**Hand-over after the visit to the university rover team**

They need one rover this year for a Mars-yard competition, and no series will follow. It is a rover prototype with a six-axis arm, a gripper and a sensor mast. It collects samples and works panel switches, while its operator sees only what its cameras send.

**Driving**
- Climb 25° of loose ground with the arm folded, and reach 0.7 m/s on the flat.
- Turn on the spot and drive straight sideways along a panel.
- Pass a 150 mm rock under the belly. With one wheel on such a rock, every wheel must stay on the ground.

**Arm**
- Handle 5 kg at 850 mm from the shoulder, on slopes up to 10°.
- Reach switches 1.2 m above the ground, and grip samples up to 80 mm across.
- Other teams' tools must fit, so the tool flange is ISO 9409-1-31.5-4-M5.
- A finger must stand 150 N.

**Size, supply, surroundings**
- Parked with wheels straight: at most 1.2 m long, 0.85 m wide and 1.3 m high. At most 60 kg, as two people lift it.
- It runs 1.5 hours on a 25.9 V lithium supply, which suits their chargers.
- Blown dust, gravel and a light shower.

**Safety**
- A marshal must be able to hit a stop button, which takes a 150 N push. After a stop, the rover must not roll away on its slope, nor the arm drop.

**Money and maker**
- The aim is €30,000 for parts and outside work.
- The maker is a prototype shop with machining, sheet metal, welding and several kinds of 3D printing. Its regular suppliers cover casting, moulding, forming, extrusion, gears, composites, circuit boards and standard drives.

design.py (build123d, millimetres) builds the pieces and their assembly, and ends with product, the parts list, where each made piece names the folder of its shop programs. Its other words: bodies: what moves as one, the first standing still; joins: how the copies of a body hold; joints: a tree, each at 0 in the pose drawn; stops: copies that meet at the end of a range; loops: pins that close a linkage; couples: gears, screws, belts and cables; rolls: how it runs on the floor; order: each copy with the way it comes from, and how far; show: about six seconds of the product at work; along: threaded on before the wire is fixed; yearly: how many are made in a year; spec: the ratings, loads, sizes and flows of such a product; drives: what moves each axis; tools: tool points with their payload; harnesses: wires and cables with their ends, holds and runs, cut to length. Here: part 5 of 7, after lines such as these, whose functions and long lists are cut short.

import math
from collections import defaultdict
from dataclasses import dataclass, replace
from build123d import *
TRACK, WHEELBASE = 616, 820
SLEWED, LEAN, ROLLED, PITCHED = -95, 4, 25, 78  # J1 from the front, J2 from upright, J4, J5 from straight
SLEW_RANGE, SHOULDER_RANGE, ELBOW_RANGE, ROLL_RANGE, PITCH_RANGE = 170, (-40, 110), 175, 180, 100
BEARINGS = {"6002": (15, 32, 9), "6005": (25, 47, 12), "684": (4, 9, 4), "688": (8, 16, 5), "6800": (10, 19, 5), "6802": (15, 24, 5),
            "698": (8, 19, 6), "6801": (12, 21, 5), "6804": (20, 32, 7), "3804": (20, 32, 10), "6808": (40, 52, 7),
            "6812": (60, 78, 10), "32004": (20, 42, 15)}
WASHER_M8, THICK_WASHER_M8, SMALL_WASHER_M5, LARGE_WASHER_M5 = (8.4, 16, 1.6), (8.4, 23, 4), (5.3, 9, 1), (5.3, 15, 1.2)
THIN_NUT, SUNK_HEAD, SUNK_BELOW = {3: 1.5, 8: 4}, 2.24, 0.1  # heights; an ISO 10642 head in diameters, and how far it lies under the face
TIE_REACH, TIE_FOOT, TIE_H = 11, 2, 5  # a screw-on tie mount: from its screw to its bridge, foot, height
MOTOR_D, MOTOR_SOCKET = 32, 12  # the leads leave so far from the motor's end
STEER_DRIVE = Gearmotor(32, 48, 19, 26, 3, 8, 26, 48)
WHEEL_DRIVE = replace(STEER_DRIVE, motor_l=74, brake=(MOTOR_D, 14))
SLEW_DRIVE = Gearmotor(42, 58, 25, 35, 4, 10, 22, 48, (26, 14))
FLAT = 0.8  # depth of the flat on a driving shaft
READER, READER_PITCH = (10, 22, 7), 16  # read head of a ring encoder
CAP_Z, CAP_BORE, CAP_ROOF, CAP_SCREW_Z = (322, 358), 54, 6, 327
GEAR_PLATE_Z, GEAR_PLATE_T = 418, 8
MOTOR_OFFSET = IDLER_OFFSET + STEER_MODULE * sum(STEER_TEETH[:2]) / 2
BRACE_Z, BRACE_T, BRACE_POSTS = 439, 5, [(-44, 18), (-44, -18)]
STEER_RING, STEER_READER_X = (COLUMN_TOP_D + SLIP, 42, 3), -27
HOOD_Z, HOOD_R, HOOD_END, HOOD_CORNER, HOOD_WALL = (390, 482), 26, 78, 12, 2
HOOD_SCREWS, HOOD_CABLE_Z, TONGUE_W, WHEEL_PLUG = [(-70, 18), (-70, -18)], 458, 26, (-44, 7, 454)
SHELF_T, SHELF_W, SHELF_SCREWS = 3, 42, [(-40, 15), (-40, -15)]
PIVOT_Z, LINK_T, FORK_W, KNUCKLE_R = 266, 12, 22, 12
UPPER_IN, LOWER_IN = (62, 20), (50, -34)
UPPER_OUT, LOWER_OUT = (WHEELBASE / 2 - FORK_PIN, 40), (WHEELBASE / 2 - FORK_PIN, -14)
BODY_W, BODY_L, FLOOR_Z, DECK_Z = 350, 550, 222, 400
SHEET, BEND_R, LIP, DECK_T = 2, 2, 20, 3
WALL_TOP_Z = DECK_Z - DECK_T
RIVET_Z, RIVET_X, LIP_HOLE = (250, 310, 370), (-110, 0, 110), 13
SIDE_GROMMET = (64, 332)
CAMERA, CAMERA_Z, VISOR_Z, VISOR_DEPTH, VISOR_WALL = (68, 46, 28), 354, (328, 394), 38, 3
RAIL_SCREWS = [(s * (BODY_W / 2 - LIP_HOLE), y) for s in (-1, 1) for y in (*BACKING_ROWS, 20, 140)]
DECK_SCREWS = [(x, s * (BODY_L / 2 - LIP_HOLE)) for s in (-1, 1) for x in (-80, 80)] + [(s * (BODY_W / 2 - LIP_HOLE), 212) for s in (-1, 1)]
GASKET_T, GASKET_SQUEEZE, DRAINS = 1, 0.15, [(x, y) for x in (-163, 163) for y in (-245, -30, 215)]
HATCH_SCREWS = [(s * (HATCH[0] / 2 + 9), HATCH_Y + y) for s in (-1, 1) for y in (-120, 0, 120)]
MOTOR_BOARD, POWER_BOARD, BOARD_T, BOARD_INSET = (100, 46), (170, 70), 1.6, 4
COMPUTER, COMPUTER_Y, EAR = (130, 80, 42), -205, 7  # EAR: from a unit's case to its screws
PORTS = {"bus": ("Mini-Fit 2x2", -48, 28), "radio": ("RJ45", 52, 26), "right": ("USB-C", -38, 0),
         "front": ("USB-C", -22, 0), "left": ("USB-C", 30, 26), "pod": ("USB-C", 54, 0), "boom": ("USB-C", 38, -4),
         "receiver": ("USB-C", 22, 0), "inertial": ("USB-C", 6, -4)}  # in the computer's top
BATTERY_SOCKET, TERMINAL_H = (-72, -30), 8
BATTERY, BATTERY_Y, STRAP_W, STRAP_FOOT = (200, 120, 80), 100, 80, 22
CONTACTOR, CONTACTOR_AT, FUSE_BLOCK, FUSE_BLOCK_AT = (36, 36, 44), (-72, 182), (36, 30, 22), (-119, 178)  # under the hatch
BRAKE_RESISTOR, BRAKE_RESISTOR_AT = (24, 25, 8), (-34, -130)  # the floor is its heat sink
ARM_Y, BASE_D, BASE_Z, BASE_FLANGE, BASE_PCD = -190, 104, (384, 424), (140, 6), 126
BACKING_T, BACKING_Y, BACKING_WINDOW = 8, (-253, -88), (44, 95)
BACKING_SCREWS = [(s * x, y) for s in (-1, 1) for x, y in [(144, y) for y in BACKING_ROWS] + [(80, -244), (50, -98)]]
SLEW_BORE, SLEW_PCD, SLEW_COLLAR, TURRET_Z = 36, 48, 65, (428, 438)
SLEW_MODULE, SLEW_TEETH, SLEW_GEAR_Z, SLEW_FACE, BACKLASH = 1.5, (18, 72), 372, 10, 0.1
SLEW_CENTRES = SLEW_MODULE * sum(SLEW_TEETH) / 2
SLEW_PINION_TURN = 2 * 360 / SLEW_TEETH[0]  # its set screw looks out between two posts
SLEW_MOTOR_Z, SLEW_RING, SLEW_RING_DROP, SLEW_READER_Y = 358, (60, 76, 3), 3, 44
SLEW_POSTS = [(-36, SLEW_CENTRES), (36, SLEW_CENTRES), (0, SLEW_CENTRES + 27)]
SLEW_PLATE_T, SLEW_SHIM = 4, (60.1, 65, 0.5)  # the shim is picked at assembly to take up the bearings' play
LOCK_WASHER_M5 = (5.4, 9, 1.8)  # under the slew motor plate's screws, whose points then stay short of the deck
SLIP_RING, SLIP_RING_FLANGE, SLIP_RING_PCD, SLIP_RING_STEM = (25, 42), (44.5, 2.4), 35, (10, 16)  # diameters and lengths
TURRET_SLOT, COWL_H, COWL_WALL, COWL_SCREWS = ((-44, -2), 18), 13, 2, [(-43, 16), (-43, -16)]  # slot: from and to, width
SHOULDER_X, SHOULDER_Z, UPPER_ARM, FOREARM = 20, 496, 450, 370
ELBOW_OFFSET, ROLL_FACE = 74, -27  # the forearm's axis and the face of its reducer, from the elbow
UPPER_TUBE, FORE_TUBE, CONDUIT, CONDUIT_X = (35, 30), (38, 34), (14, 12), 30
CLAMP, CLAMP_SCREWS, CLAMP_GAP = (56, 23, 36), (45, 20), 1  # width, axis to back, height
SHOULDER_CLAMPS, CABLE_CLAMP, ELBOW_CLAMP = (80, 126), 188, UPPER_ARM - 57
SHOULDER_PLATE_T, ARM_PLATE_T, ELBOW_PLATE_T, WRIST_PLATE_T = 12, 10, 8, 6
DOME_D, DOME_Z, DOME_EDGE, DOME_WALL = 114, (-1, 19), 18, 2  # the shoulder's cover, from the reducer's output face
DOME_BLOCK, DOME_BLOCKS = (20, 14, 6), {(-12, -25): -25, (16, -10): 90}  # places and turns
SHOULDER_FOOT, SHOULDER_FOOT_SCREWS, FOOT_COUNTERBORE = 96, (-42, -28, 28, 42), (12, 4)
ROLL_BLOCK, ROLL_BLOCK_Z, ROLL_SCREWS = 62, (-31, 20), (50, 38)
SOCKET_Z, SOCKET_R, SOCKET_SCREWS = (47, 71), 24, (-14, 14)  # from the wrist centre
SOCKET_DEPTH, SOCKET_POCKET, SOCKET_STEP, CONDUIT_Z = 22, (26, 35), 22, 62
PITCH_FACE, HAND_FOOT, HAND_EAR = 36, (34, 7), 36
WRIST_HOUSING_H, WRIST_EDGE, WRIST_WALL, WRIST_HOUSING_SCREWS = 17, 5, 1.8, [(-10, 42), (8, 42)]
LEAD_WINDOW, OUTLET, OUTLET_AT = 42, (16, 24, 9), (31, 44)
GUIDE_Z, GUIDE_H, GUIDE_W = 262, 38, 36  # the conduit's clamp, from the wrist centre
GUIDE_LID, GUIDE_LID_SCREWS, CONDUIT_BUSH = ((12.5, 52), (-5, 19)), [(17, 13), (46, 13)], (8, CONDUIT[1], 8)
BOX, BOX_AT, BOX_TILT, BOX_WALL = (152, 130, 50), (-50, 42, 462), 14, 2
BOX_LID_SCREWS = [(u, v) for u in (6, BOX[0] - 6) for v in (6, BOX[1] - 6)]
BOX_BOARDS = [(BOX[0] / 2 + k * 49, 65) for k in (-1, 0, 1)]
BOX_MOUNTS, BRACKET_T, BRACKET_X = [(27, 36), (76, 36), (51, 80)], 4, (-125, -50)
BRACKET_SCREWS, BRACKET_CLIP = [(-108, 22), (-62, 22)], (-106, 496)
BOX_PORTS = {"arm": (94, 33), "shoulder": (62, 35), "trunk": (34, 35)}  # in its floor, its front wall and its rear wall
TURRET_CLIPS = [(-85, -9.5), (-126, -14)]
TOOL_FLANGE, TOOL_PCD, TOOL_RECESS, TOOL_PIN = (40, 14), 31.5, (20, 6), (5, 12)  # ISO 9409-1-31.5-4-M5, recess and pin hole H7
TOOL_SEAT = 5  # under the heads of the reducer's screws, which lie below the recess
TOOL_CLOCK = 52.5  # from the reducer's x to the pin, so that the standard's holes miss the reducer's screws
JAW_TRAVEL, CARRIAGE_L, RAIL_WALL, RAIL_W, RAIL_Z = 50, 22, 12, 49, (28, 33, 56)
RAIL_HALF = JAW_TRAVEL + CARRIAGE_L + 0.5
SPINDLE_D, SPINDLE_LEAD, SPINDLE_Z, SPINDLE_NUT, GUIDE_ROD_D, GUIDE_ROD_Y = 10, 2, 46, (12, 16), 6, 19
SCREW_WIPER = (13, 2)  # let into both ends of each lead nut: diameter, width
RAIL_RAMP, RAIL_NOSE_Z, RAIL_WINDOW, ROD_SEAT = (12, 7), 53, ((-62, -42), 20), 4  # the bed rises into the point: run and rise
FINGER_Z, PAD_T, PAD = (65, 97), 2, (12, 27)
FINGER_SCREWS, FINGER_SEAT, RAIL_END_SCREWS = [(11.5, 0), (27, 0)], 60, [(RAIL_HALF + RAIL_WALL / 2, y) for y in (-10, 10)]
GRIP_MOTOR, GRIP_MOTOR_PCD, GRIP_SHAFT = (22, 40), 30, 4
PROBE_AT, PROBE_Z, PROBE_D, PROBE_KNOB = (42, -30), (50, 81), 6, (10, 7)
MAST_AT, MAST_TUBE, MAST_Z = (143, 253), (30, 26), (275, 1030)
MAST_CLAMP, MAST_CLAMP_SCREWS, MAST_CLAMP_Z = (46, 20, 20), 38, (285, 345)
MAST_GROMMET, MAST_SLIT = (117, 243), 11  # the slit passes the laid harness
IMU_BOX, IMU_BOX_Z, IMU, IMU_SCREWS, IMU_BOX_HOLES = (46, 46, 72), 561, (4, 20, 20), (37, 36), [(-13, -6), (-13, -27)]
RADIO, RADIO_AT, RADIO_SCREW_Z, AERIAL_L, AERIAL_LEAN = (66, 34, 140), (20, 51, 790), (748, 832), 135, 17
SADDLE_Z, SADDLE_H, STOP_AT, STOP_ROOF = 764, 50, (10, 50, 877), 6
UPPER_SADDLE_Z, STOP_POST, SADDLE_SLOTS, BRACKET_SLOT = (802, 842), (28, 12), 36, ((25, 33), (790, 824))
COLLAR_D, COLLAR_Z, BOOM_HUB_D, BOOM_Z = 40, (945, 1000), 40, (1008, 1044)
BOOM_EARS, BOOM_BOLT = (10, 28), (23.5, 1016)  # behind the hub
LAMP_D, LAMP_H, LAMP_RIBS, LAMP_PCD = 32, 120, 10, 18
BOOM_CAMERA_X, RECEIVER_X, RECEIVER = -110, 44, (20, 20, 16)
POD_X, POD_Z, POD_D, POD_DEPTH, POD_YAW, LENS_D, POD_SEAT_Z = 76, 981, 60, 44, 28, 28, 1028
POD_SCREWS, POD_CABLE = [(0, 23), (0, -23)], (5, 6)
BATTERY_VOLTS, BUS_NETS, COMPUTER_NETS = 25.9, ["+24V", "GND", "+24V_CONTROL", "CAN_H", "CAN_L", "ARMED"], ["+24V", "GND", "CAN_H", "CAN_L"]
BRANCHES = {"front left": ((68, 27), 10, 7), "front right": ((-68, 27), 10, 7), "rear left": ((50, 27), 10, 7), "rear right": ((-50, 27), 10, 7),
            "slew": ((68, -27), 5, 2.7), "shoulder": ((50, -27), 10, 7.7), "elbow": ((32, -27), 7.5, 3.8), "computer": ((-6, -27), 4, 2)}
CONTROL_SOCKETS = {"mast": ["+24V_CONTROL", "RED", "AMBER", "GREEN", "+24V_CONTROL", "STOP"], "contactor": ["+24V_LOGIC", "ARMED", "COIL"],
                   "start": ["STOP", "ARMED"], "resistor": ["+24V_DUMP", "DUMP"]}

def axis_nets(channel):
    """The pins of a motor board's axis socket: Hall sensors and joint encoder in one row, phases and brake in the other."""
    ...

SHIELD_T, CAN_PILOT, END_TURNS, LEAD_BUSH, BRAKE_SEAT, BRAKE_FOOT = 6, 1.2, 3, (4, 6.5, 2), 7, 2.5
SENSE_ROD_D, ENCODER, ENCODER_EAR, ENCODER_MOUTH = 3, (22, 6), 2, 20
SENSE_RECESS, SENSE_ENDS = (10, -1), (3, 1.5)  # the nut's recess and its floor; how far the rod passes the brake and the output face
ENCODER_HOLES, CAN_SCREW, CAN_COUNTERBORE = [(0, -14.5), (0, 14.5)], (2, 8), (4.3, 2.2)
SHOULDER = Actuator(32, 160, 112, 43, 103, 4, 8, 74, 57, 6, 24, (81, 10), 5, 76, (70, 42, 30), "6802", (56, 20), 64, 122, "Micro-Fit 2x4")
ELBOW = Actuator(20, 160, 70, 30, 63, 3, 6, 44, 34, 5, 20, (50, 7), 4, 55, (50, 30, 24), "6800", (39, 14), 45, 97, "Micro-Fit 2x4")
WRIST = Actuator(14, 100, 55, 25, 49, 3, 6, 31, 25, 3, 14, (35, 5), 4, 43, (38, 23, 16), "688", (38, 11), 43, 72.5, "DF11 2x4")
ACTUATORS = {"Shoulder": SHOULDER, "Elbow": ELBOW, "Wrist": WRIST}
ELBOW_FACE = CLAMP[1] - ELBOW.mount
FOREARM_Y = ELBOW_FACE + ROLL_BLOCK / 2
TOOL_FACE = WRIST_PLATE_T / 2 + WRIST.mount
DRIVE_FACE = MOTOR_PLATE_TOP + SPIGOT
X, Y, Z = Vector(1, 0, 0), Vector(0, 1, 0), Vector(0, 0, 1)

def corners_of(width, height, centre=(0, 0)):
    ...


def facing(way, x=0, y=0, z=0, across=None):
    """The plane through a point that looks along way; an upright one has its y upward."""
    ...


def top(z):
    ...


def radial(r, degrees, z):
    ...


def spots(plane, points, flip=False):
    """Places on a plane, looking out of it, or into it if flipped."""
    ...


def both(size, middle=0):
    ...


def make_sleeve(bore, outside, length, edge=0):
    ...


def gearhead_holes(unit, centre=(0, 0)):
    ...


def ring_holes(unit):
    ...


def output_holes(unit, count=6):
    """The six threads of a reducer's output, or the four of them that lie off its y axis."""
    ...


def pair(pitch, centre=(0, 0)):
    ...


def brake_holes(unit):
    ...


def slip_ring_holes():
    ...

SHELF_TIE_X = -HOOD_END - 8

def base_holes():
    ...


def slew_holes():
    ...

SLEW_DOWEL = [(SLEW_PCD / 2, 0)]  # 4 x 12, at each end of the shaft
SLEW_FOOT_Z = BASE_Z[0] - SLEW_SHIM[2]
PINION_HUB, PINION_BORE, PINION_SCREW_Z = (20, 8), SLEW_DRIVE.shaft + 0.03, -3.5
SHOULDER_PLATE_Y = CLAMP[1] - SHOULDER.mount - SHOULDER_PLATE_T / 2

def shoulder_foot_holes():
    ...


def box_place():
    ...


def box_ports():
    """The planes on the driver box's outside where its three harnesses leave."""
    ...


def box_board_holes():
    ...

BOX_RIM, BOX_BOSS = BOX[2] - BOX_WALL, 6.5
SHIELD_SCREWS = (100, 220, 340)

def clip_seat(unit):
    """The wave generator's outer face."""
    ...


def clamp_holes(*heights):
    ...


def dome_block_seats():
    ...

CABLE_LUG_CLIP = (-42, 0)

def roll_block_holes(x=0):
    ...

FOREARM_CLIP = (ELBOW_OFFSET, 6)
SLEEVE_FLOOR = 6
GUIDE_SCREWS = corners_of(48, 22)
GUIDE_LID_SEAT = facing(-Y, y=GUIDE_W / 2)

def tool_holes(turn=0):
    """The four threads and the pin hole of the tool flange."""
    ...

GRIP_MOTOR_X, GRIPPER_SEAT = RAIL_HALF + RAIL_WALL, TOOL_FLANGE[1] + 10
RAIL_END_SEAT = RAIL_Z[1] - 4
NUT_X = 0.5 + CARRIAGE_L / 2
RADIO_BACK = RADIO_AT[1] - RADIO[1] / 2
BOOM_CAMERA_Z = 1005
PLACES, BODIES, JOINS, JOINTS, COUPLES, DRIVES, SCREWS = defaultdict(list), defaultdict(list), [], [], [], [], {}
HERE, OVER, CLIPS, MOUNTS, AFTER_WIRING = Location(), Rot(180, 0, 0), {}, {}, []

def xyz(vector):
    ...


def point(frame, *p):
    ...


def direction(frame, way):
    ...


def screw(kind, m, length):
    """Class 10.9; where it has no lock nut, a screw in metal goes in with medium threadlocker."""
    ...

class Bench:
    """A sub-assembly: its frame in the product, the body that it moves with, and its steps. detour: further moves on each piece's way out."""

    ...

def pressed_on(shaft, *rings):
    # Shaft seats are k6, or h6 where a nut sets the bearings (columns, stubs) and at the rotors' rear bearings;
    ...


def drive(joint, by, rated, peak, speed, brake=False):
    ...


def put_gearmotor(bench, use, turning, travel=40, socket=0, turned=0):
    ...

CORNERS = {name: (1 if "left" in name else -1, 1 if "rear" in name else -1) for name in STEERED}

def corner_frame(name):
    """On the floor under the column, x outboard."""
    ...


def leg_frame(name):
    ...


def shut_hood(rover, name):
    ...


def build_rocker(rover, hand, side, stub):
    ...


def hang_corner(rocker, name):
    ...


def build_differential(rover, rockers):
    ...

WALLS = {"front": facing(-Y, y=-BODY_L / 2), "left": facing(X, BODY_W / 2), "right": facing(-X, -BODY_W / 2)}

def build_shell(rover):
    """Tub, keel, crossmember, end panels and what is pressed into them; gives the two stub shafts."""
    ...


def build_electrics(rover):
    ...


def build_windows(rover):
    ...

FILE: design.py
def build_deck(rover):
    """The deck with the arm's base, the slew shaft and its drive. It goes onto the wired tub, and none of the body's harnesses is held by it."""
    deck = rover.aside("deck")
    plate = deck.put("Deck", top(WALL_TOP_Z))
    deck.each("Clinch nut", spots(top(WALL_TOP_Z), HATCH_SCREWS, True), press=plate)
    deck.once_wired().put("Deck grommet", Pos(*MAST_GROMMET, DECK_Z), travel=10, snap=plate)
    under, hub = deck.aside("backing plate"), Pos(0, ARM_Y + SLEW_CENTRES, SLEW_GEAR_Z) * Rot(0, 0, SLEW_PINION_TURN)
    backing = under.put("Backing plate", top(WALL_TOP_Z - BACKING_T))
    ring = under.bearing("6800", facing(-Z, 0, ARM_Y + SLEW_CENTRES, WALL_TOP_Z - BACKING_T + BEARINGS["6800"][2]), backing, "slew motor")
    pinion = under.at(hub, "slew motor").put("Slew pinion", way=-Z)
    pressed_on(pinion, ring)
    deck.mount(under, -Z, 60)
    deck.screws("Button", 5, 12, top(DECK_Z), BACKING_SCREWS)
    slew = deck.at(Pos(0, ARM_Y))
    slew.joint("slew", (-SLEW_RANGE - SLEWED, SLEW_RANGE - SLEWED))
    foot = slew.aside("arm base")
    base, width = foot.put("Arm base"), BEARINGS["6812"][2]
    turning = Bench(foot.name, TURRET, "slew", foot.steps)
    spindle = turning.aside("slew shaft")
    shaft = spindle.put("Slew shaft")
    spindle.put("Dowel", Pos(*SLEW_DOWEL[0], TURRET_Z[0] - 6), press=shaft)
    spindle.put("Dowel", Pos(*SLEW_DOWEL[0], SLEW_FOOT_Z - 6), -Z, press=shaft)
    upper = spindle.at(body="body").bearing("6812", facing(-Z, z=BASE_Z[1]), base, "slew", 60)
    turning.mount(spindle, Z, 60)
    pressed_on(shaft, upper, foot.bearing("6812", facing(-Z, z=BASE_Z[0] + width), base, "slew"))
    turning.put("Slew shim", top(SLEW_FOOT_Z), -Z)
    gear = turning.put("Slew gear", top(SLEW_GEAR_Z), -Z)
    turning.put("Slew encoder ring", Pos(0, 0, SLEW_GEAR_Z - SLEW_RING_DROP) * OVER, glue=gear)
    turning.step([turning.copy("Slip ring", top(SLEW_GEAR_Z)), foot.copy("Slip ring stem", top(SLEW_GEAR_Z))], -Z, 60)
    turning.screws("Button", 3, 8, top(SLEW_GEAR_Z - SLIP_RING_FLANGE[1]), slip_ring_holes(), True)
    deck.mount(foot, Z, 60)
    deck.screws("Cap", 6, 16, top(DECK_Z + BASE_FLANGE[1]), base_holes())
    turret = Bench(deck.name, TURRET, "slew", deck.steps)
    table = turret.aside("turret")
    top_plate = table.put("Turret plate", top(TURRET_Z[0]))
    table.once_wired().reached_by(Vector(direction(TURRET, (-8, -1, 4.3))) * 50).put("Turret cowl", top(TURRET_Z[1]), travel=3, glue=top_plate)
    table.once_wired().screws("Button", 3, 8, top(TURRET_Z[1] + COWL_WALL), COWL_SCREWS)
    table.put("Shoulder plate", facing(-Y, SHOULDER_X, SHOULDER_PLATE_Y + SHOULDER_PLATE_T / 2, SHOULDER_Z), Y)
    table.screws("Button", 6, 16, top(TURRET_Z[0] + FOOT_COUNTERBORE[1]), shoulder_foot_holes(), True)
    turret.mount(table, Z, 40)
    turret.screws("Cap", 5, 60, top(TURRET_Z[1] - 5.5), slew_holes())
    unit = slew.aside("slew motor")
    unit.put("Slew motor plate", top(SLEW_MOTOR_Z))
    motor = unit.at(Pos(0, SLEW_CENTRES, SLEW_MOTOR_Z))
    gearmotor = put_gearmotor(motor, "Slew", "slew motor", turned=SLEW_PINION_TURN)
    motor.screws("Button", SLEW_DRIVE.bolt, 10, top(SLEW_PLATE_T), gearhead_holes(SLEW_DRIVE))
    reader = facing(Z, 0, SLEW_READER_Y, SLEW_MOTOR_Z + SLEW_PLATE_T)
    unit.put("Read head", reader)
    unit.screws("Button", 3, 12, reader.offset(READER[2]), pair(READER_PITCH))
    slew.each("Slew post", spots(top(SLEW_MOTOR_Z + SLEW_PLATE_T), SLEW_POSTS), -Z, 40)
    slew.mount(unit, -Z, 40)
    slew.each("Lock washer M5", spots(top(SLEW_MOTOR_Z), SLEW_POSTS, True))
    slew.screws("Cap", 5, 40, top(SLEW_MOTOR_Z - LOCK_WASHER_M5[2]), SLEW_POSTS, True)
    JOINS.append([pinion, gearmotor[1], "glue"])
    deck.at(hub, "slew motor").screws("Set", 4, 6, radial(SLEW_DRIVE.shaft / 2 - FLAT + 6, 0, PINION_SCREW_Z))
    COUPLES.append({"follows": "slew motor", "drive": "slew", "ratio": -SLEW_TEETH[1] / SLEW_TEETH[0], "between": [pinion, gear]})
    drive("slew", gearmotor, 30, 40, 30, brake=True)
    rover.reached_by(Vector(0, -80, 0), Z * 70).mount(deck, Z, 115)
    rover.each("Deck rail", [Pos(x, 0, DECK_Z) * Rot(0, 0, 90) for x in both(BODY_W - 2 * LIP_HOLE)])
    rover.screws("Button", 4, 10, top(DECK_Z + SHEET), RAIL_SCREWS)
    rover.screws("Button", 4, 8, top(DECK_Z), DECK_SCREWS)
    rover.put("Notch cover", Pos(*MAST_AT, DECK_Z), Y, 40, glue=plate)


TURRET = Pos(0, ARM_Y) * Rot(0, 0, SLEWED - 90)
UPPER = TURRET * Pos(SHOULDER_X, 0, SHOULDER_Z) * Rot(0, LEAN, 0)
KNEE = UPPER * Pos(0, 0, UPPER_ARM)
FORE = KNEE * Pos(ELBOW_OFFSET, FOREARM_Y, -FOREARM) * Rot(0, 0, ROLLED)
HAND = FORE * Rot(0, 90 - PITCHED, 0)
OUTPUTS = {"shoulder": UPPER * facing(Y, y=CLAMP[1]).location * Rot(0, 0, -LEAN),
           "elbow": KNEE * facing(-Y, y=ELBOW_FACE, across=X.rotate(Axis.Y, 120)).location,
           "forearm roll": KNEE * facing(-Z, ELBOW_OFFSET, FOREARM_Y, ROLL_FACE).location,
           "wrist pitch": FORE * facing(-Y, y=PITCH_FACE).location,
           "tool roll": HAND * facing(X, TOOL_FACE, across=-Y).location}
GRIPPER = OUTPUTS["tool roll"] * Rot(0, 0, -90)


def build_actuator(arm, joint, kind, on, span, rating, turned=0):
    """It is built and run on the bench, and goes into its link whole. Reducer, rotor and sense rod come out again by screws, a clip and a nut."""
    unit, turning = ACTUATORS[kind], f"{joint} rotor"
    link = Bench(joint, OUTPUTS[joint], on, arm.steps)
    link.joint(joint, span)
    link.joint(turning)
    bench = link.aside("actuator")
    fast, slow = bench.at(body=turning), bench.at(body=joint)
    can = bench.put(f"{kind} can")
    rings = [bench.bearing(unit.bearing, facing(-Z, z=-unit.length), can, turning, 60)]
    stator = bench.put(f"{kind} stator", facing(-Z, z=-unit.stator_at), glue=can)
    spindle = fast.aside("rotor")
    shaft = spindle.put(f"{kind} rotor shaft")
    rotor = spindle.put(f"{kind} rotor", facing(-Z, z=-unit.stator_at - END_TURNS), glue=shaft)
    bench.mount(spindle, -Z, 80)
    end = bench.aside("end shield")
    shield = end.put(f"{kind} shield", top(-unit.can_end))
    rings.append(end.bearing(unit.bearing, top(-unit.shield_at - BEARINGS[unit.bearing][2]), shield, turning))
    bench.mount(end, -Z, 30)
    pressed_on(shaft, *rings)
    for angle in SHIELD_SCREWS:
        bench.screws("Countersunk", *CAN_SCREW, radial(unit.can_d / 2 - SUNK_BELOW, angle, SHIELD_T / 2 - unit.can_end))
    wave = fast.put(f"{kind} wave generator", travel=20)
    fast.put(f"E-clip {unit.clip[0]}", top(clip_seat(unit)), -X, 20)
    ring, output = bench.copy(f"{kind} reducer ring"), slow.copy(f"{kind} flexspline", Rot(0, 0, turned))
    bench.step([ring, output], Z, 40)
    bench.screws("Cap", *CAN_SCREW, top(CAN_COUNTERBORE[1] - unit.mount), pair(unit.pcd), True)
    foot, back = facing(-Z, z=-unit.can_end), facing(-Z, z=-unit.encoder_at)
    brake = bench.copy(f"{kind} brake", foot)
    bench.step([brake, fast.copy(f"{kind} brake disc", foot)], -Z, 30)
    bench.screws("Cap", 3, 12, foot.offset(BRAKE_SEAT), brake_holes(unit))
    sense = slow.aside("sense rod", Pos(0, 0, -unit.encoder_at - SENSE_ENDS[0]))
    sense.put("Encoder magnet", way=-Z, glue=sense.put(f"{kind} sense rod"))
    bench.mount(sense, -Z, unit.encoder_at + 10)
    slow.put("Thin nut M3", top(SENSE_RECESS[1]), travel=10)
    bench.put("Joint encoder", back, travel=15)
    bench.screws("Button", 3, 8, back.offset(ENCODER_EAR), ENCODER_HOLES)
    link.mount(bench, Z, unit.overall)
    link.screws("Cap", unit.bolt, RING_SCREW_L[kind], top(-unit.bolt_seat), ring_holes(unit))
    link.put("Lead bush", radial(unit.can_d / 2, 0, -unit.lead_at), travel=20, press=can)
    (link.once_wired() if unit is SHOULDER else link).put(f"{kind} cap", foot, travel=unit.brake[1] + 15, snap=brake)
    COUPLES.append({"follows": turning, "drive": joint, "ratio": -unit.ratio, "between": [wave, output], "unit": True})
    drive(joint, [stator, rotor], *rating, brake=True)
    return ring


RING_SCREW_L = {"Shoulder": 50, "Elbow": 35, "Wrist": 30}


def build_upper_arm(arm):
    build_actuator(arm, "shoulder", "Shoulder", "slew", [a - LEAN for a in SHOULDER_RANGE], (130, 180, 20), LEAN)
    upper = Bench("upper arm", UPPER, "shoulder", arm.steps)
    upper.put("Upper arm plate", facing(Y, y=CLAMP[1]))
    upper.screws("Cap", 6, 20, facing(Y, y=CLAMP[1] + ARM_PLATE_T), output_holes(SHOULDER))
    dome = upper.at(facing(Y, y=CLAMP[1]))
    dome.put("Shoulder cover")
    dome.each("Cover block", dome_block_seats())
    dome.screws("Button", 3, 20, top(DOME_Z[1] - 1 + DOME_BLOCK[2]), DOME_BLOCKS)
    back = facing(-Y, y=-CLAMP[1])
    spar = upper.aside("tube")
    tube = spar.put("Upper arm tube", top(UPPER_TUBE_Z[0]))
    spar.each("Tube clamp", [Pos(0, 0, z) for z in SHOULDER_CLAMPS], -Z, 100, clamp=tube)
    upper.mount(spar, -Y, 20)
    upper.screws("Cap", 5, 55, back, clamp_holes(*SHOULDER_CLAMPS))
    for z, piece, centre in ((CABLE_CLAMP, "Cable lug", CABLE_CLAMP), (ELBOW_CLAMP, "Elbow plate", UPPER_ARM)):
        upper.put("Blue tube clamp", top(z), travel=UPPER_ARM - z, clamp=tube)
        side = -1 if piece == "Cable lug" else 1
        upper.put(piece, facing(Y * side, 0, side * CLAMP[1], centre))
        upper.screws("Cap", 5, 55, facing(-Y * side, y=-side * CLAMP[1]), clamp_holes(z))
    upper.clip("upper arm", 11, facing(Y, CABLE_LUG_CLIP[0], -CLAMP[1], CABLE_CLAMP))
    ring = build_actuator(arm, "elbow", "Elbow", "shoulder", (0, ELBOW_RANGE), (34, 64, 30))
    Bench("", OUTPUTS["elbow"], "shoulder", arm.steps).put("Elbow cover", snap=ring)


UPPER_TUBE_Z = (SHOULDER_CLAMPS[0] - CLAMP[2] / 2, ELBOW_CLAMP + CLAMP[2] / 2)
FORE_TUBE_Z = (SOCKET_Z[1] - SOCKET_DEPTH, FOREARM + ROLL_FACE - SLEEVE_FLOOR)


def make_conduit():
    return make_sleeve(CONDUIT[1], CONDUIT[0], GUIDE_Z - CONDUIT_Z)


def build_forearm(arm):
    """Roll block, forearm, wrist and gripper go together on the bench, then onto the elbow."""
    elbow = Bench("forearm", KNEE, "elbow")
    elbow.put("Roll block", Pos(ELBOW_OFFSET, FOREARM_Y))
    build_actuator(elbow, "forearm roll", "Wrist", "elbow", (ROLLED - ROLL_RANGE, ROLLED + ROLL_RANGE), (7.7, 18, 60))
    plate = facing(-Y, y=ELBOW_FACE)
    elbow.put("Forearm plate", plate)
    elbow.screws("Cap", 4, 16, plate.offset(ELBOW_PLATE_T), roll_block_holes(ELBOW_OFFSET))
    elbow.clip("elbow", 11, facing(-Y, FOREARM_CLIP[0], ELBOW_FACE - ELBOW_PLATE_T, FOREARM_CLIP[1], -Z))
    cover = facing(Y, ELBOW_OFFSET, ELBOW_FACE + ROLL_BLOCK)
    elbow.put("Roll cover", cover)
    elbow.screws("Button", 4, 10, cover.offset(SHEET), roll_block_holes())
    roll = Bench(elbow.name, OUTPUTS["forearm roll"], "forearm roll", elbow.steps)
    sleeve = roll.put("Forearm sleeve")
    roll.screws("Cap", 3, 12, top(SLEEVE_FLOOR), output_holes(WRIST))
    fore = Bench(elbow.name, FORE, "forearm roll", elbow.steps)
    tube = fore.put("Forearm tube", top(FORE_TUBE_Z[0]), -Z, glue=sleeve)
    socket = fore.put("Wrist socket", way=-Z, glue=tube)
    guide = fore.aside("conduit clamp", Pos(0, 0, GUIDE_Z))
    box = guide.put("Conduit clamp")
    guide.each("Insert", spots(facing(-X, CLAMP_GAP / 2), GUIDE_SCREWS), press=box)
    guide.each("Insert", spots(GUIDE_LID_SEAT, GUIDE_LID_SCREWS, True), press=box)
    wired = guide.once_wired()
    wired.put("Conduit bush", Pos(CONDUIT_X, 0, GUIDE_H / 2 - CONDUIT_BUSH[2]), travel=15, press=box)
    wired.put("Cable box lid", GUIDE_LID_SEAT.offset(-SHEET), -Z, 15)
    wired.screws("Button", 3, 6, GUIDE_LID_SEAT.offset(-SHEET), GUIDE_LID_SCREWS, True)
    fore.mount(guide, X, 40)
    fore.put("Conduit strap", top(GUIDE_Z), -X, 30)
    fore.screws("Cap", 3, 12, facing(-X, -6.5, 0, GUIDE_Z), GUIDE_SCREWS)
    mouth = Pos(CONDUIT_X, 0, CONDUIT_Z)
    fore.once_wired().put("Conduit bush", mouth, -Z, 12, press=fore.put("Conduit", mouth, -Z, 240, glue=socket))
    cheek = facing(Y, y=PITCH_FACE + WRIST.mount)
    fore.put("Wrist plate", cheek)
    fore.screws("Button", 5, 16, cheek.offset(WRIST_PLATE_T), [(x, sum(SOCKET_Z) / 2) for x in SOCKET_SCREWS])
    build_actuator(elbow, "wrist pitch", "Wrist", "forearm roll", (-PITCH_RANGE - PITCHED, PITCH_RANGE - PITCHED), (7.7, 18, 60), PITCHED - 90)
    side = fore.at(cheek)
    housing = side.put("Wrist housing")
    side.screws("Button", 3, 16, top(WRIST_HOUSING_H), WRIST_HOUSING_SCREWS)
    side.put("Tool outlet", Pos(*OUTLET_AT, WRIST_HOUSING_H), glue=housing)
    hand = Bench("", OUTPUTS["tool roll"], "wrist pitch", elbow.steps).at(top(-TOOL_FACE))
    hand.once_wired().put("Hand grommet", Pos(HAND_EAR, 0, WRIST_PLATE_T / 2), travel=12, snap=hand.put("Hand bracket", way=X))
    foot = Bench("", HAND * facing(-Y, y=PITCH_FACE).location, "wrist pitch", elbow.steps)
    foot.screws("Cap", 3, 10, top(HAND_FOOT[1] - 3), output_holes(WRIST, 4))
    build_actuator(elbow, "tool roll", "Wrist", "wrist pitch", both(2 * ROLL_RANGE), (7.7, 18, 90), -90 - TOOL_CLOCK)
    build_gripper(elbow)
    knee = Bench("", KNEE, "elbow", arm.steps)
    knee.mount(elbow, -Y, 10)
    knee.screws("Cap", 5, 16, plate.offset(ELBOW_PLATE_T), output_holes(ELBOW))


def build_gripper(bench):
    """It is built and tried on the bench, and screwed to the flange with its jaws open."""
    wrist = Bench("wrist", GRIPPER, "tool roll", bench.steps)
    flange = wrist.at(Rot(0, 0, -TOOL_CLOCK))
    screws, pin = tool_holes()
    flange.put("Tool flange", travel=30)
    flange.screws("Cap", 3, 12, top(TOOL_SEAT), output_holes(WRIST, 4))
    hand, axis, motor_face = wrist.aside("gripper"), facing(X, z=SPINDLE_Z), facing(X, GRIP_MOTOR_X, 0, SPINDLE_Z)
    frame = hand.put("Gripper frame")
    hand.put("Tool pin", Pos(*pin[0], TOOL_FLANGE[1] - TOOL_PIN[1] / 2), -Z, glue=frame)
    hand.each("Small washer M5", spots(top(GRIPPER_SEAT), screws))
    hand.put("Switch probe", Pos(*PROBE_AT, PROBE_Z[0]), glue=frame)
    end = hand.aside("rail end")
    wall = end.put("Rail end")
    end.each("Insert", spots(motor_face, pair(GRIP_MOTOR_PCD)), press=wall)
    end.each("Insert", spots(top(RAIL_Z[1]), RAIL_END_SCREWS, True), press=wall)
    jaws = {"upper jaw": hand.at(body="upper jaw"), "lower jaw": hand.at(Rot(0, 0, 180), "lower jaw")}
    spindle = hand.at(body="lead screw").copy("Lead screw", axis)
    nuts = [jaw.copy("Lead nut", axis.offset(NUT_X)) for jaw in jaws.values()]
    wiper_places = [axis.offset(NUT_X + x) for x in (-SPINDLE_NUT[0] / 2, SPINDLE_NUT[0] / 2 - SCREW_WIPER[1])]
    wipers = [jaw.copy("Screw wiper", place, glue=nut) for jaw, nut in zip(jaws.values(), nuts) for place in wiper_places]
    screw_set = hand.aside("lead screw")
    screw_set.step([spindle, *nuts, *wipers], X, 190)
    for number, side, seat in (("684", -1, frame), ("688", 1, wall)):
        pressed_on(spindle, screw_set.bearing(number, facing(X * side, side * RAIL_HALF, 0, SPINDLE_Z), seat, "lead screw", 20, "glue"))
    hand.mount(screw_set, X, 190)
    hand.at(axis).joint("lead screw")
    for name, jaw in jaws.items():
        jaw.at(axis, "tool roll").joint(name, (0, JAW_TRAVEL), "slide")
        slider = jaw.aside(name)
        finger = slider.put("Finger")
        slider.each("Insert", spots(top(FINGER_Z[0]), FINGER_SCREWS, True), press=finger)
        slider.put("Carriage", way=-Z)
        slider.each(screw("Cap", 3, 10), spots(top(FINGER_SEAT), FINGER_SCREWS, True), travel=40)
        slider.put("Finger pad", facing(-X, PAD_T, 0, sum(FINGER_Z) / 2), glue=finger)
        hand.mount(slider, Z, 40)
    hand.each("Guide rod", spots(axis.offset(-RAIL_HALF - ROD_SEAT), pair(2 * GUIDE_ROD_Y)), travel=190, glue=frame)
    hand.mount(end, X, 30)
    hand.screws("Button", 3, 8, top(RAIL_END_SEAT), RAIL_END_SCREWS, True)
    motor = [hand.copy("Grip motor", motor_face), hand.at(body="lead screw").copy("Grip motor shaft", motor_face)]
    hand.step(motor, X, 30)
    hand.screws("Cap", 3, 8, motor_face.offset(3), pair(GRIP_MOTOR_PCD))
    wrist.mount(hand, Z, 30)
    wrist.each(screw("Cap", 5, 20), spots(top(GRIPPER_SEAT + SMALL_WASHER_M5[2]), screws), travel=60)
    wrist.steps[-1]["aside"] = {copy: xyz(Vector(direction(jaw.frame, X)) * JAW_TRAVEL / 2) for name, jaw in jaws.items() for copy in BODIES[name]}
    COUPLES.append({"follows": "lead screw", "drive": "upper jaw", "ratio": -360 / SPINDLE_LEAD, "between": [spindle, nuts[0]], "unit": True})
    COUPLES.append({"follows": "lower jaw", "drive": "lead screw", "ratio": -SPINDLE_LEAD / 360, "between": [nuts[1], spindle], "unit": True})
    drive("upper jaw", motor, 100, 150, 10)


DRIVER_BOX = TURRET * box_place()


def build_driver_box(rover):
    turret = Bench("driver box", TURRET, "slew", rover.steps)
    turret.put("Box bracket", top(TURRET_Z[1]), Y)
    turret.screws("Cap", 5, 12, top(TURRET_Z[1] + BRACKET_T), BRACKET_SCREWS)
    turret.clip("bracket", 11, facing(-Y, BRACKET_CLIP[0], BOX_AT[1] - BRACKET_T, BRACKET_CLIP[1], -X), 6)
    for name, bore, at, eye in zip(("trunk", "shoulder"), (6, 5), TURRET_CLIPS, (Y, -Y)):
        turret.clip(name, bore, facing(Z, *at, TURRET_Z[1], eye))
    box = turret.at(box_place())
    shell = box.aside("shell")
    case = shell.put("Driver box")
    shell.each("Insert", spots(top(BOX_RIM), BOX_LID_SCREWS) + spots(top(BOX_BOSS), box_board_holes()), travel=50, press=case)
    for name, plane in box_ports().items():
        shell.once_wired().put("Large grommet" if name == "arm" else "Small grommet", plane, travel=8, snap=case)
    box.mount(shell, Z, 60)
    box.screws("Button", 4, 6, top(BOX_WALL), BOX_MOUNTS)
    box.each("Motor board", [Pos(*at, BOX_BOSS) * Rot(0, 0, 90) for at in BOX_BOARDS], travel=50)
    box.screws("Cap", 3, 6, top(BOX_BOSS + BOARD_T), box_board_holes())
    return box


MAST = Pos(*MAST_AT)
POD = MAST * Pos(POD_X, 0, POD_Z) * Rot(0, 0, POD_YAW) * facing(-Y).location


def build_mast(rover):
    foot = rover.at(MAST)
    inside = foot.reached_by(X * -40)
    clamps = inside.each("Mast clamp", [Pos(0, 0, z) for z in MAST_CLAMP_Z], -Y, 40)
    tube = foot.put("Mast tube", top(MAST_Z[0]), travel=150)
    JOINS.extend([clamp, tube, "clamp"] for clamp in clamps)
    holes = [hole for z in MAST_CLAMP_Z for hole in pair(MAST_CLAMP_SCREWS, (0, z))]
    foot.screws("Cap", 4, 50, facing(Y, y=MAST_CLAMP[1] + SHEET), holes)
    inside.each("Lock nut M4", spots(facing(Y, y=-MAST_CLAMP[1]), holes, True))
    return tube


def build_mast_fittings(rover, tube):
    mast = rover.at(MAST)
    box = mast.aside("sensor box", Pos(0, 0, IMU_BOX_Z) * Rot(0, 0, 180))
    half = box.put("Sensor box", clamp=tube)
    box.each("Insert", spots(facing(-X, CLAMP_GAP / 2), corners_of(*IMU_SCREWS)), press=half)
    box.put("Inertial sensor", Pos(IMU_BOX[0] / 2 - 2.5 - IMU[0] / 2, 0, -IMU[2] / 2), -X, glue=half)
    mast.mount(box, -X, 40)
    mast.put("Sensor box lid", top(IMU_BOX_Z), X, clamp=tube)
    mast.screws("Cap", 3, 12, facing(X, 6.5, 0, IMU_BOX_Z), corners_of(*IMU_SCREWS))
    link = mast.aside("radio")
    bracket = link.put("Radio bracket", glue=tube)
    JOINS.append([link.put("Upper saddle", way=-Y, glue=bracket), tube, "glue"])
    link.put("Stop button", Pos(*STOP_AT))
    link.put("Panel nut M16", Pos(*STOP_AT) * Pos(0, 0, -STOP_ROOF) * OVER, travel=20)
    link.put("Radio", Pos(*RADIO_AT), Y)
    link.screws("Button", 4, 12, facing(-Y, y=RADIO_BACK - 5), [(RADIO_AT[0] + 10, z) for z in RADIO_SCREW_Z])
    mast.mount(link, Y, 40)
    bands = [mast.copy("Mast band", top(z), tie=tube) for z in both(SADDLE_SLOTS, SADDLE_Z)]
    JOINS.extend([band, bracket, "tie"] for band in bands)
    mast.steps.append({"put": bands, "in_place": "tied"})
    mast.put("Cable collar", travel=100, glue=tube)
    head = mast.aside("head")
    boom = head.put("Boom", clamp=tube)
    head.put("Signal lamp", top(BOOM_Z[1]))
    head.screws("Cap", 3, 16, top(MAST_Z[1] + 4), pair(LAMP_PCD), True)
    head.put("Satellite receiver", Pos(RECEIVER_X, 0, BOOM_Z[1] + 10), glue=boom)
    head.put("Boom camera", Pos(BOOM_CAMERA_X, 0, BOOM_CAMERA_Z), -Z)
    head.screws("Button", 3, 20, top(BOOM_CAMERA_Z + 15), [(BOOM_CAMERA_X, 0)])
    eye = Bench("camera pod", POD, "body")
    pod, back = eye.put("Camera pod"), top(-POD_DEPTH / 2)
    eye.each("Insert", spots(back, POD_SCREWS, True), press=pod)
    eye.put("Insert", facing(Y, y=POD_SEAT_Z - POD_Z), press=pod)
    eye.put("Pod camera", top(POD_DEPTH / 2), -Z, glue=pod)
    eye.put("Pod gland", facing(-X, -POD_D / 2, *POD_CABLE), press=pod)
    head.mount(eye, -Z, 30)
    head.screws("Button", 3, 22, top(BOOM_Z[1] + 2), [(POD_X, 0)])
    head.bolts("Cap", 3, 16, facing(X, BOOM_EARS[0] / 2), [BOOM_BOLT], BOOM_EARS[0])
    mast.mount(head, Z, 100)
    rover.at(POD).put("Pod lid", back.offset(-2), -Z, 15)
    rover.at(POD).screws("Button", 3, 6, back.offset(-2), POD_SCREWS, True)


def build_rover():
    rover = Bench("rover", HERE, "body")
    stubs = build_shell(rover)
    mast_tube = build_mast(rover)
    build_windows(rover)
    build_electrics(rover)
    rockers = {hand: build_rocker(rover, hand, side, stub) for hand, side, stub in zip(("left", "right"), (1, -1), stubs)}
    build_differential(rover, rockers)
    for name in CORNERS:
        hang_corner(rockers[name.split()[1]], name)
    build_mast_fittings(rover, mast_tube)
    build_deck(rover)
    build_upper_arm(rover)
    box = build_driver_box(rover)
    build_forearm(rover)
    rover.steps += AFTER_WIRING
    for name in CORNERS:
        shut_hood(rover, name)
    box.put("Driver box lid", top(BOX_RIM))
    box.screws("Button", 3, 6, top(BOX[2]), BOX_LID_SCREWS)
    hatch = top(DECK_Z + GASKET_T - GASKET_SQUEEZE)
    rover.put("Hatch gasket", top(DECK_Z), travel=20)
    rover.put("Hatch", hatch, travel=20)
    rover.screws("Button", 4, 10, hatch.offset(SHEET), HATCH_SCREWS)
    return rover.steps


ORDER = build_rover()

# ---------------------------------------------------------------- wiring
HARNESSES = []
# Where the plug on a stator's leads lies beside its can, and the way its harness leaves; the leads let the plug go ahead through the link's hole
LEAD_PLUGS = {"shoulder": ((43.5, -21), -Y), "elbow": ((33, 19), Y), "forearm roll": ((39, 15), Y), "wrist pitch": ((27, 17), Y),
              "tool roll": ((27, -17), -Y)}
CORES = {"AWG16": (1.3, 1.9), "AWG22": (0.34, 1.15), "AWG24": (0.2, 1), "AWG26": (0.13, 0.87), "AWG28": (0.08, 0.78)}  # mm2 and diameter
JACKET = 0.25  # a cable's FEP wall
TUB_OPEN, ARM_STANDS = "@rover: head", "@forearm"
FREE_LENGTHS = {  # from each end or hold to the next, in the order of the runs
    **{f"{name} corner": [55, 55, 75, 220, 145, 150, 75, 180, 70, 28] for name in CORNERS},
    **{f"{name} wheel lead": [209] for name in CORNERS},
    "front left bus": [120], "front right bus": [120], "rear left bus": [185], "rear right bus": [185], "slew bus": [140], "computer bus": [155],
    "arm feed": [34, 31, 38, 100], "arm bus": [140, 36, 100, 230], "bus link": [65],
    "supply": [175, 160, 105, 300, 260, 100, 165, 145, 135, 150, 175, 110], "fuse link": [90], "brake resistor": [65, 65],
    "slew drive": [155, 195], "start button": [220], "front camera": [100], "right camera": [255, 205],
    "shoulder drive": [75, 105, 105, 255, 70, 74, 85, 95],
    "arm": [88, 65, 72, 110, 110, 150, 420, 115, 95, 285, 280, 55, 200, 20, 85, 155, 78, 80, 80, 23, 60, 60, 30, 60, 65, 46, 36, 36, 33, 185, 120, 75],
    "shoulder lead": [20], "elbow lead": [18], "forearm roll lead": [28], "wrist pitch lead": [19], "tool roll lead": [19],
    "mast": [195, 145, 170, 75, 80, 68, 228, 165, 250, 145, 235, 65, 90, 105, 245, 50, 57, 70, 80, 52, 65, 160, 265],
}


def nearest(piece, frame, *p):
    """The copy of a piece whose origin is nearest to a point."""
    distances = [math.dist(place.position, point(frame, *p)) for place in PLACES[piece]]
    return f"{piece}-{distances.index(min(distances)) + 1}"


def led(frame, *points):
    return [point(frame, *p) for p in points]

class Harness:
    """Finished and tested on the bench. The body's are laid in the open tub, before the deck goes on, and the others once the arm stands;
    clips, grommets, hoods, caps and lids are shut round them afterwards."""

    def __init__(self, name, *clips, after=TUB_OPEN):
        self.ends, self.holds, self.runs, self.wires, self.cables = {}, {clip: CLIPS[clip] for clip in clips}, [], [], []
        self.name, self.after, self.lengths = name, after, iter(FREE_LENGTHS.get(name, ()))
        HARNESSES.append({"name": name, "after": after, "ends": self.ends, "holds": self.holds, "runs": self.runs,
                          "wires": self.wires, "cables": self.cables})

    def socket(self, name, board, ref, **more):
        self.ends[name] = {"board": board, "ref": ref, "keyed": "label", **more}

    def end(self, name, copy, frame, at, out, by="lead", **more):
        self.ends[name] = {"on": copy, "by": by, "at": point(frame, *at), "out": direction(frame, out), "row": direction(frame, facing(out).x_dir), **more}

    def port(self, name):
        kind, x, y = PORTS[name]
        self.end(f"{name} port", "Computer-1", PLACES["Computer"][0], (x, y, COMPUTER[2]), Z, kind, keyed="label")

    def hold(self, name, frame, at, along, **how):
        self.holds[name] = {**how, "at": point(frame, *at), "along": direction(frame, along)}

    def tie(self, name, d):
        """A bundle of that diameter on one of the tie mounts."""
        copy, frame = MOUNTS[name]
        self.hold(name, frame, (TIE_REACH, 0, TIE_H + d / 2), Y, tie=copy)

    def grommet(self, name, frame, at, along, piece="Small grommet"):
        copy = nearest(piece, frame, *at)
        self.hold(name, frame, at, along, by=copy, after=copy)

    def run(self, *stations, **more):
        via = [item for station in stations[:-1] for item in ([station, next(self.lengths, 0)] if isinstance(station, str) else [station])]
        self.runs.append({"via": via + [stations[-1]], **more})

    def axis(self, name, board, channel, gauge, amps, braked_motor=False):
        """The plug of one axis, and its wires to those of its motor, encoder and brake that are among the ends."""
        self.socket(name, f"Motor board-{board}", {"A": "J3", "B": "J4"}[channel])
        phases = [(pin, f"AWG{gauge} PTFE {colour}", amps) for pin, colour in ((8, "yellow"), (9, "green"), (14, "blue"))]
        halls, encoder = ([(pin, f"AWG28 PTFE {colour}", 0.03) for pin, colour in pins.items()]
                          for pins in ({4: "red", 5: "black", 1: "white", 2: "grey", 3: "violet"}, {11: "red", 7: "black", 6: "white"}))
        brake = [(13, "AWG26 PTFE orange", 0.35), (12, "AWG26 PTFE brown", 0.35)]
        for unit, cores in {"motor": phases + halls + brake * braked_motor, "encoder": encoder, "brake": brake}.items():
            if f"{name} {unit}" in self.ends:
                self.wires += [[axis_nets(channel)[pin - 1], f"{name}.{pin}", f"{name} {unit}.{k}", *wire] for k, (pin, *wire) in enumerate(cores, 1)]

    def strip(self, name, frame, at, along, body):
        """Where jackets end, and their cores go on as loose wires."""
        self.ends[name] = {"by": "strip", "body": body, "at": point(frame, *at), "along": direction(frame, along)}

    def cable(self, start, end, jacket):
        """The wires from a plug are the cores of one cable: those to one end, or all of them as far as a strip."""
        stripped, cores, squares = self.ends[end].get("by") == "strip", [], 0
        for wire in [w for w in self.wires if w[1].startswith(f"{start}.") and (stripped or w[2].startswith(f"{end}."))]:
            net, near, far, kind, amps = wire
            gauge, _, colour = kind.split()
            if stripped:
                far = wire[1] = f"{end}.{1 + sum(w[1].startswith(f'{end}.') for w in self.wires)}"
            else:
                self.wires.remove(wire)
            cores.append([net, near.split(".")[1], far.split(".")[1], f"{colour} {CORES[gauge][0]} mm2", amps])
            squares += CORES[gauge][1] ** 2
        self.cables.append({"kind": f"{len(cores)}x{min(core[3].split()[1] for core in cores)} PTFE robot cable {jacket}",
                            "d": round(1.2 * math.sqrt(squares) + 2 * JACKET, 1), "from": start, "to": end, "cores": cores})

    def motor_lead(self, name, plug):
        """A motor's own wires, as far as the other half of an inline plug of this harness."""
        lead, half = Harness(name, after=self.after), self.ends[plug]
        lead.ends["plug"] = {**half, "out": xyz(-Vector(half["out"])), "mates": f"{self.name}.{plug}", "fitted_in_place": True}
        half["mates"] = f"{name}.plug"
        lead.wires += [[net, end.replace(plug, "plug"), end.replace(plug, "motor"), *wire] for net, _, end, *wire in self.wires if end.startswith(plug)]
        return lead

    def actuator(self, joint, kind, *axis):
        """Brake and encoder have sockets; the stator's flying leads pass the bush in the can and end in an inline plug."""
        unit, frame, (at, out) = ACTUATORS[kind], OUTPUTS[joint], LEAD_PLUGS[joint]
        sockets = {"encoder": ("Joint encoder", ENCODER_MOUTH, unit.encoder_at + ENCODER[1] / 2, "JST GH 3"),
                   "brake": (f"{kind} brake", unit.brake[0] / 2, unit.encoder_at - 4, "JST PH 2")}
        for name, (piece, r, depth, plug) in sockets.items():
            self.end(f"{joint} {name}", nearest(piece, frame, 0, 0, -depth), frame, (r, 0, -depth), X, plug)
        rest = nearest("Roll block" if joint == "forearm roll" else f"{kind} can", frame, 0, 0)
        self.end(f"{joint} motor", rest, frame, (*at, -unit.lead_at), out, unit.plug, row=direction(frame, Z))
        self.axis(joint, *axis)
        lead = self.motor_lead(f"{joint} lead", f"{joint} motor")
        lead.end("motor", nearest(f"{kind} stator", frame, 0, 0, -unit.stator_at), frame, (unit.stator[0] / 2 - 2, 0, -unit.lead_at), X)
        lead.run("motor", "plug")

    def branch(self, name, end="feed"):
        """The plug of a branch on the power board; gives its rail."""
        self.socket(end, "Power board-1", f"J{[*BRANCHES, *CONTROL_SOCKETS].index(name) + 2}")
        return "+24V_" + name.upper().replace(" ", "_")

    def control(self, name, ends, size, colours, amps):
        """The plug of one of the power board's further sockets, with a wire from each pin to one of the ends."""
        self.branch(name)
        self.wires += [[net, f"feed.{pin}", end, f"{size} {colour}", load]
                       for pin, (net, end, colour, load) in enumerate(zip(CONTROL_SOCKETS[name], ends, colours.split(), amps), 1)]

    def bus(self, start, end, amps, rail=None, nets=BUS_NETS, taken=(0, 0)):
        """Drives' rail, control rail, CAN pair and stop line. taken: the pins at each end that another bus has."""
        wires = {"+24V": ("AWG16 PTFE red", amps), "GND": ("AWG16 PTFE black", amps), "+24V_CONTROL": ("AWG26 PTFE orange", 0.1),
                 "CAN_H": ("AWG26 PTFE yellow", 0.05), "CAN_L": ("AWG26 PTFE green", 0.05), "ARMED": ("AWG26 PTFE white", 0.01)}
        self.wires += [[f"{rail}>{net}" if rail and pin == 1 else net, f"{start}.{taken[0] + pin}", f"{end}.{taken[1] + pin}", *wires[net]]
                       for pin, net in enumerate(nets, 1)]

    def usb(self, name):
        self.port(name)
        self.cables.append({"kind": "USB cable black", "d": 3, "from": name, "to": f"{name} port", "amps": 0.5})

    def body_camera(self, name):
        wall = WALLS[name].location
        self.end(name, nearest("Body camera", wall, 0, CAMERA_Z), wall, (0, CAMERA_Z, VISOR_WALL), -Z, "USB-C")
        self.usb(name)


def wire_corner(name, board):
    """Through the side pane, in a loop to the rocker, along its upper link to the steering head, where three plugs free the corner."""
    (side, end), head, loom = CORNERS[name], corner_frame(name), Harness(f"{name} corner")
    onward, slope = side * end, (UPPER_OUT[1] - UPPER_IN[1]) / (UPPER_OUT[0] - UPPER_IN[0])
    loom.end("wheel motor", nearest("Gear brace", head, 0, 0), head, WHEEL_PLUG, -X, "Micro-Fit 2x5")
    loom.end("steering motor", nearest("Steering motor", head, 0, 0), head,
             (-MOTOR_OFFSET, onward * MOTOR_D / 2, GEAR_PLATE_Z + MOTOR_SOCKET - STEER_DRIVE.motor_end), Y * onward, "JST PHD 2x4")
    loom.end("steering encoder", nearest("Steering read head", head, 0, 0), head, (STEER_READER_X, 0, BRACE_Z + BRACE_T + READER[2]), Z, "JST GH 3",
             row=direction(head, Y))
    loom.axis("wheel", board, "A", 22, 4.2, braked_motor=True)
    loom.axis("steering", board, "B", 22, 2.5)
    loom.grommet("pane", HERE, (side * (BODY_W / 2 - 1.5 * SHEET), end * SIDE_GROMMET[0], SIDE_GROMMET[1]), X)
    for tie, y in (("inner tie", 165), ("outer tie", 305)):
        link = nearest("Upper link", HERE, side * TRACK / 2, end * UPPER_IN[0], PIVOT_Z)
        loom.hold(tie, HERE, (side * TRACK / 2, end * y, PIVOT_Z + UPPER_IN[1] + slope * (y - UPPER_IN[0]) + 13), (0, end, slope), tie=link)
    loom.hold("shelf", head, (SHELF_TIE_X, 0, CAP_Z[0] + SHELF_T + 3), Y, tie=nearest("Motor shelf", head, 0, 0))
    loom.grommet("hood", head, (HOOD_WALL / 2 - HOOD_END, 0, HOOD_CABLE_Z), X)
    loom.hold("fork", HERE, (side * 124, end * 86, 290), Z)
    for plug in ("wheel", "steering"):
        loom.run(plug, "fork")
    loom.run("fork", "pane", [side * 285, end * 85, 335], "inner tie", "outer tie", [side * 260, end * 350, 328], "shelf")
    loom.run("shelf", point(head, -72, onward * 38, 332), "steering motor")
    loom.run("shelf", *led(head, (-94, onward * 28, 355), (-105, 5, 440)), "hood")
    loom.run("hood", *led(head, (-50, -12, 464), (-32, -9, 466)), "steering encoder")
    loom.run("hood", "wheel motor")
    lead = loom.motor_lead(f"{name} wheel lead", "wheel motor")
    lead.end("motor", nearest("Wheel motor", head, 0, 0), leg_frame(name), (0, 0, DRIVE_FACE + WHEEL_DRIVE.motor_end + WHEEL_DRIVE.brake[1]), Z)
    lead.run("plug", *led(head, (-18, 7, 459), (-5, 2, 462), (0, 0, 450), (0, 0, 326)), "motor")
    for unit in ("wheel motor", "steering motor", "steering encoder"):
        loom.cable(unit.split()[0], unit, "white")
    lead.cable("plug", "motor", "black")


def wire_bus():
    crossings = {"front left": (1, "J2", (104, -40, 300)), "front right": (2, "J1", (-104, -40, 300)), "rear left": (3, "J1", (95, 5, 318)),
                 "rear right": (4, "J2", (-95, 5, 318)), "slew": (5, "J2", (98, -132, 300))}
    for name, (board, ref, crest) in crossings.items():
        loom = Harness(f"{name} bus")
        loom.socket("board", f"Motor board-{board}", ref)
        loom.bus("feed", "board", BRANCHES[name][2], loom.branch(name))
        loom.cable("feed", "board", "grey")
        loom.run("feed", list(crest), "board")
    loom = Harness("computer bus")
    loom.port("bus")
    loom.bus("feed", "bus port", BRANCHES["computer"][2], loom.branch("computer"), COMPUTER_NETS)
    loom.cable("feed", "bus port", "grey")
    loom.run("feed", [-42, -132, 322], "bus port")
    below, above = Harness("arm feed", after=ARM_STANDS), Harness("arm bus", "trunk", after=ARM_STANDS)  # the slip ring's own leads
    below.end("ring", "Slip ring stem-1", PLACES["Slip ring stem"][0], (0, 0, -SLIP_RING_STEM[1]), -Z)
    above.end("ring", "Slip ring-1", PLACES["Slip ring"][0], (-6, 0, SLIP_RING[1]), Z)
    below.hold("fork", HERE, (36, -102, 292), (-0.5, -0.5, 1))
    below.hold("motor tie", HERE, (SLEW_DRIVE.d / 2 + 3, ARM_Y + SLEW_CENTRES, SLEW_MOTOR_Z - 40), (0, -0.6, 1), tie="Slew gearhead-1")
    above.grommet("box", DRIVER_BOX, (BOX[0] - BOX_WALL / 2, *BOX_PORTS["trunk"]), X)
    for k, (name, board, ref, way) in enumerate((("shoulder", 7, "J2", ((132, 60, 38), (112, 112, 42))), ("elbow", 8, "J1", ()))):
        above.socket(name, f"Motor board-{board}", ref)
        below.bus(name, "ring", BRANCHES[name][2], below.branch(name, name), taken=(0, k * len(BUS_NETS)))
        above.bus("ring", name, BRANCHES[name][2], taken=(k * len(BUS_NETS), 0))
        below.run(name, "fork", cover="twisted")
        above.run("box", *led(DRIVER_BOX, *way), name)
    below.run("fork", "motor tie", [22, ARM_Y + 38, 330], [6, ARM_Y + 10, 332], "ring", cover="twisted")
    above.run("ring", *led(TURRET, (-10, 0, 428), (-30, 0, 441)), "trunk", *led(TURRET, (-150, 2, 446), (-210, 50, 490)), "box", cover="twisted")
    loom = Harness("bus link", after=ARM_STANDS)
    loom.socket("in", "Motor board-7", "J1")
    loom.socket("out", "Motor board-6", "J1")
    loom.bus("in", "out", 2.4)
    loom.run("in", point(DRIVER_BOX, BOX_BOARDS[1][0] - 24, 16, 43), "out")


def wire_supply():
    switch, fuses, contactor = PLACES["Main switch"][0], PLACES["Fuse block"][0], PLACES["Contactor"][0]
    terminals = {"switch in": ("Main switch-1", switch, (0, 5, -34), -Z), "switch out": ("Main switch-1", switch, (0, -5, -34), -Z),
                 "fuse in": ("Fuse block-1", fuses, (FUSE_BLOCK[0] / 4, 0, FUSE_BLOCK[2] + TERMINAL_H), Z),
                 "fuse out": ("Fuse block-1", fuses, (-FUSE_BLOCK[0] / 4, 0, FUSE_BLOCK[2] + TERMINAL_H), Z),
                 "contactor in": ("Contactor-1", contactor, (-CONTACTOR[0] / 4, 0, CONTACTOR[2] + TERMINAL_H), Z),
                 "contactor out": ("Contactor-1", contactor, (CONTACTOR[0] / 4, 0, CONTACTOR[2] + TERMINAL_H), Z)}
    red, amps = "AWG8 silicone red", round(sum(load for *_, load in BRANCHES.values()))
    loom = Harness("supply")  # along the right wall, clear of the pack's way out
    loom.end("pack", "Battery-1", PLACES["Battery"][0], (*BATTERY_SOCKET, BATTERY[2]), Z, "XT90")
    loom.socket("board", "Power board-1", "J1", out=xyz(-Y))
    for name in ("switch in", "switch out", "fuse in", "contactor out"):
        loom.end(name, *terminals[name], "ferrule")
    loom.end("coil", "Contactor-1", contactor, (0, 12, CONTACTOR[2]), Z, "ferrule", pitch=5)
    loom.end("logic fuse", "Fuse block-1", fuses, (0, FUSE_BLOCK[1] / 2, FUSE_BLOCK[2] - 5), Y, "ferrule")
    loom.wires += [["BATTERY", "pack.2", "switch in.1", red, amps], ["GND", "pack.1", "board.1", "AWG8 silicone black", amps],
                   ["SWITCHED", "switch out.1", "fuse in.1", red, amps], ["+24V_MAIN", "contactor out.1", "board.2", red, amps]]
    loom.control("contactor", ("logic fuse.1", "coil.1", "coil.2"), "AWG20 PTFE", "red orange brown", (2.5, 0.2, 0.2))
    for name, d in (("supply rear", 8), ("supply middle", 13), ("supply front", 12)):
        loom.tie(name, d)
    loom.hold("board fork", HERE, (-158, 10, 300), Y)
    loom.run("pack", [-100, 50, 376], "supply middle", [-160, -90, 345], "supply front", "switch in")
    loom.run("contactor out", [-85, 178, 330], [-135, 120, 366], [-156, 20, 374], "supply middle")
    loom.run("supply middle", [-125, -85, 368], [-62, -145, 290], "board")
    loom.run("switch out", "supply front", "board fork", "supply rear", [-150, 203, 305], [-124, 196, 296], "fuse in")
    loom.run("board fork", [-115, -62, 296], "feed")
    loom.run("supply rear", [-156, 208, 290], [-120, 222, 296], "coil")
    loom.run("supply rear", [-164, 180, 280], [-157, 179, 246], "logic fuse")
    loom = Harness("fuse link")
    for name in ("fuse out", "contactor in"):
        loom.end(name, *terminals[name], "ferrule")
    loom.wires.append(["FUSED", "fuse out.1", "contactor in.1", red, amps])
    loom.run("fuse out", [-100, 175, 304], "contactor in")
    loom = Harness("brake resistor")
    for name, (x, y) in zip(("plus", "minus"), pair(BRAKE_RESISTOR[0] / 2)):
        loom.end(name, "Brake resistor-1", PLACES["Brake resistor"][0], (x, y, BRAKE_RESISTOR[2] + TERMINAL_H), Z, "ferrule")
        loom.run("feed", name)
    loom.control("resistor", ("plus.1", "minus.1"), "AWG18 silicone", "red blue", (3.8, 3.8))
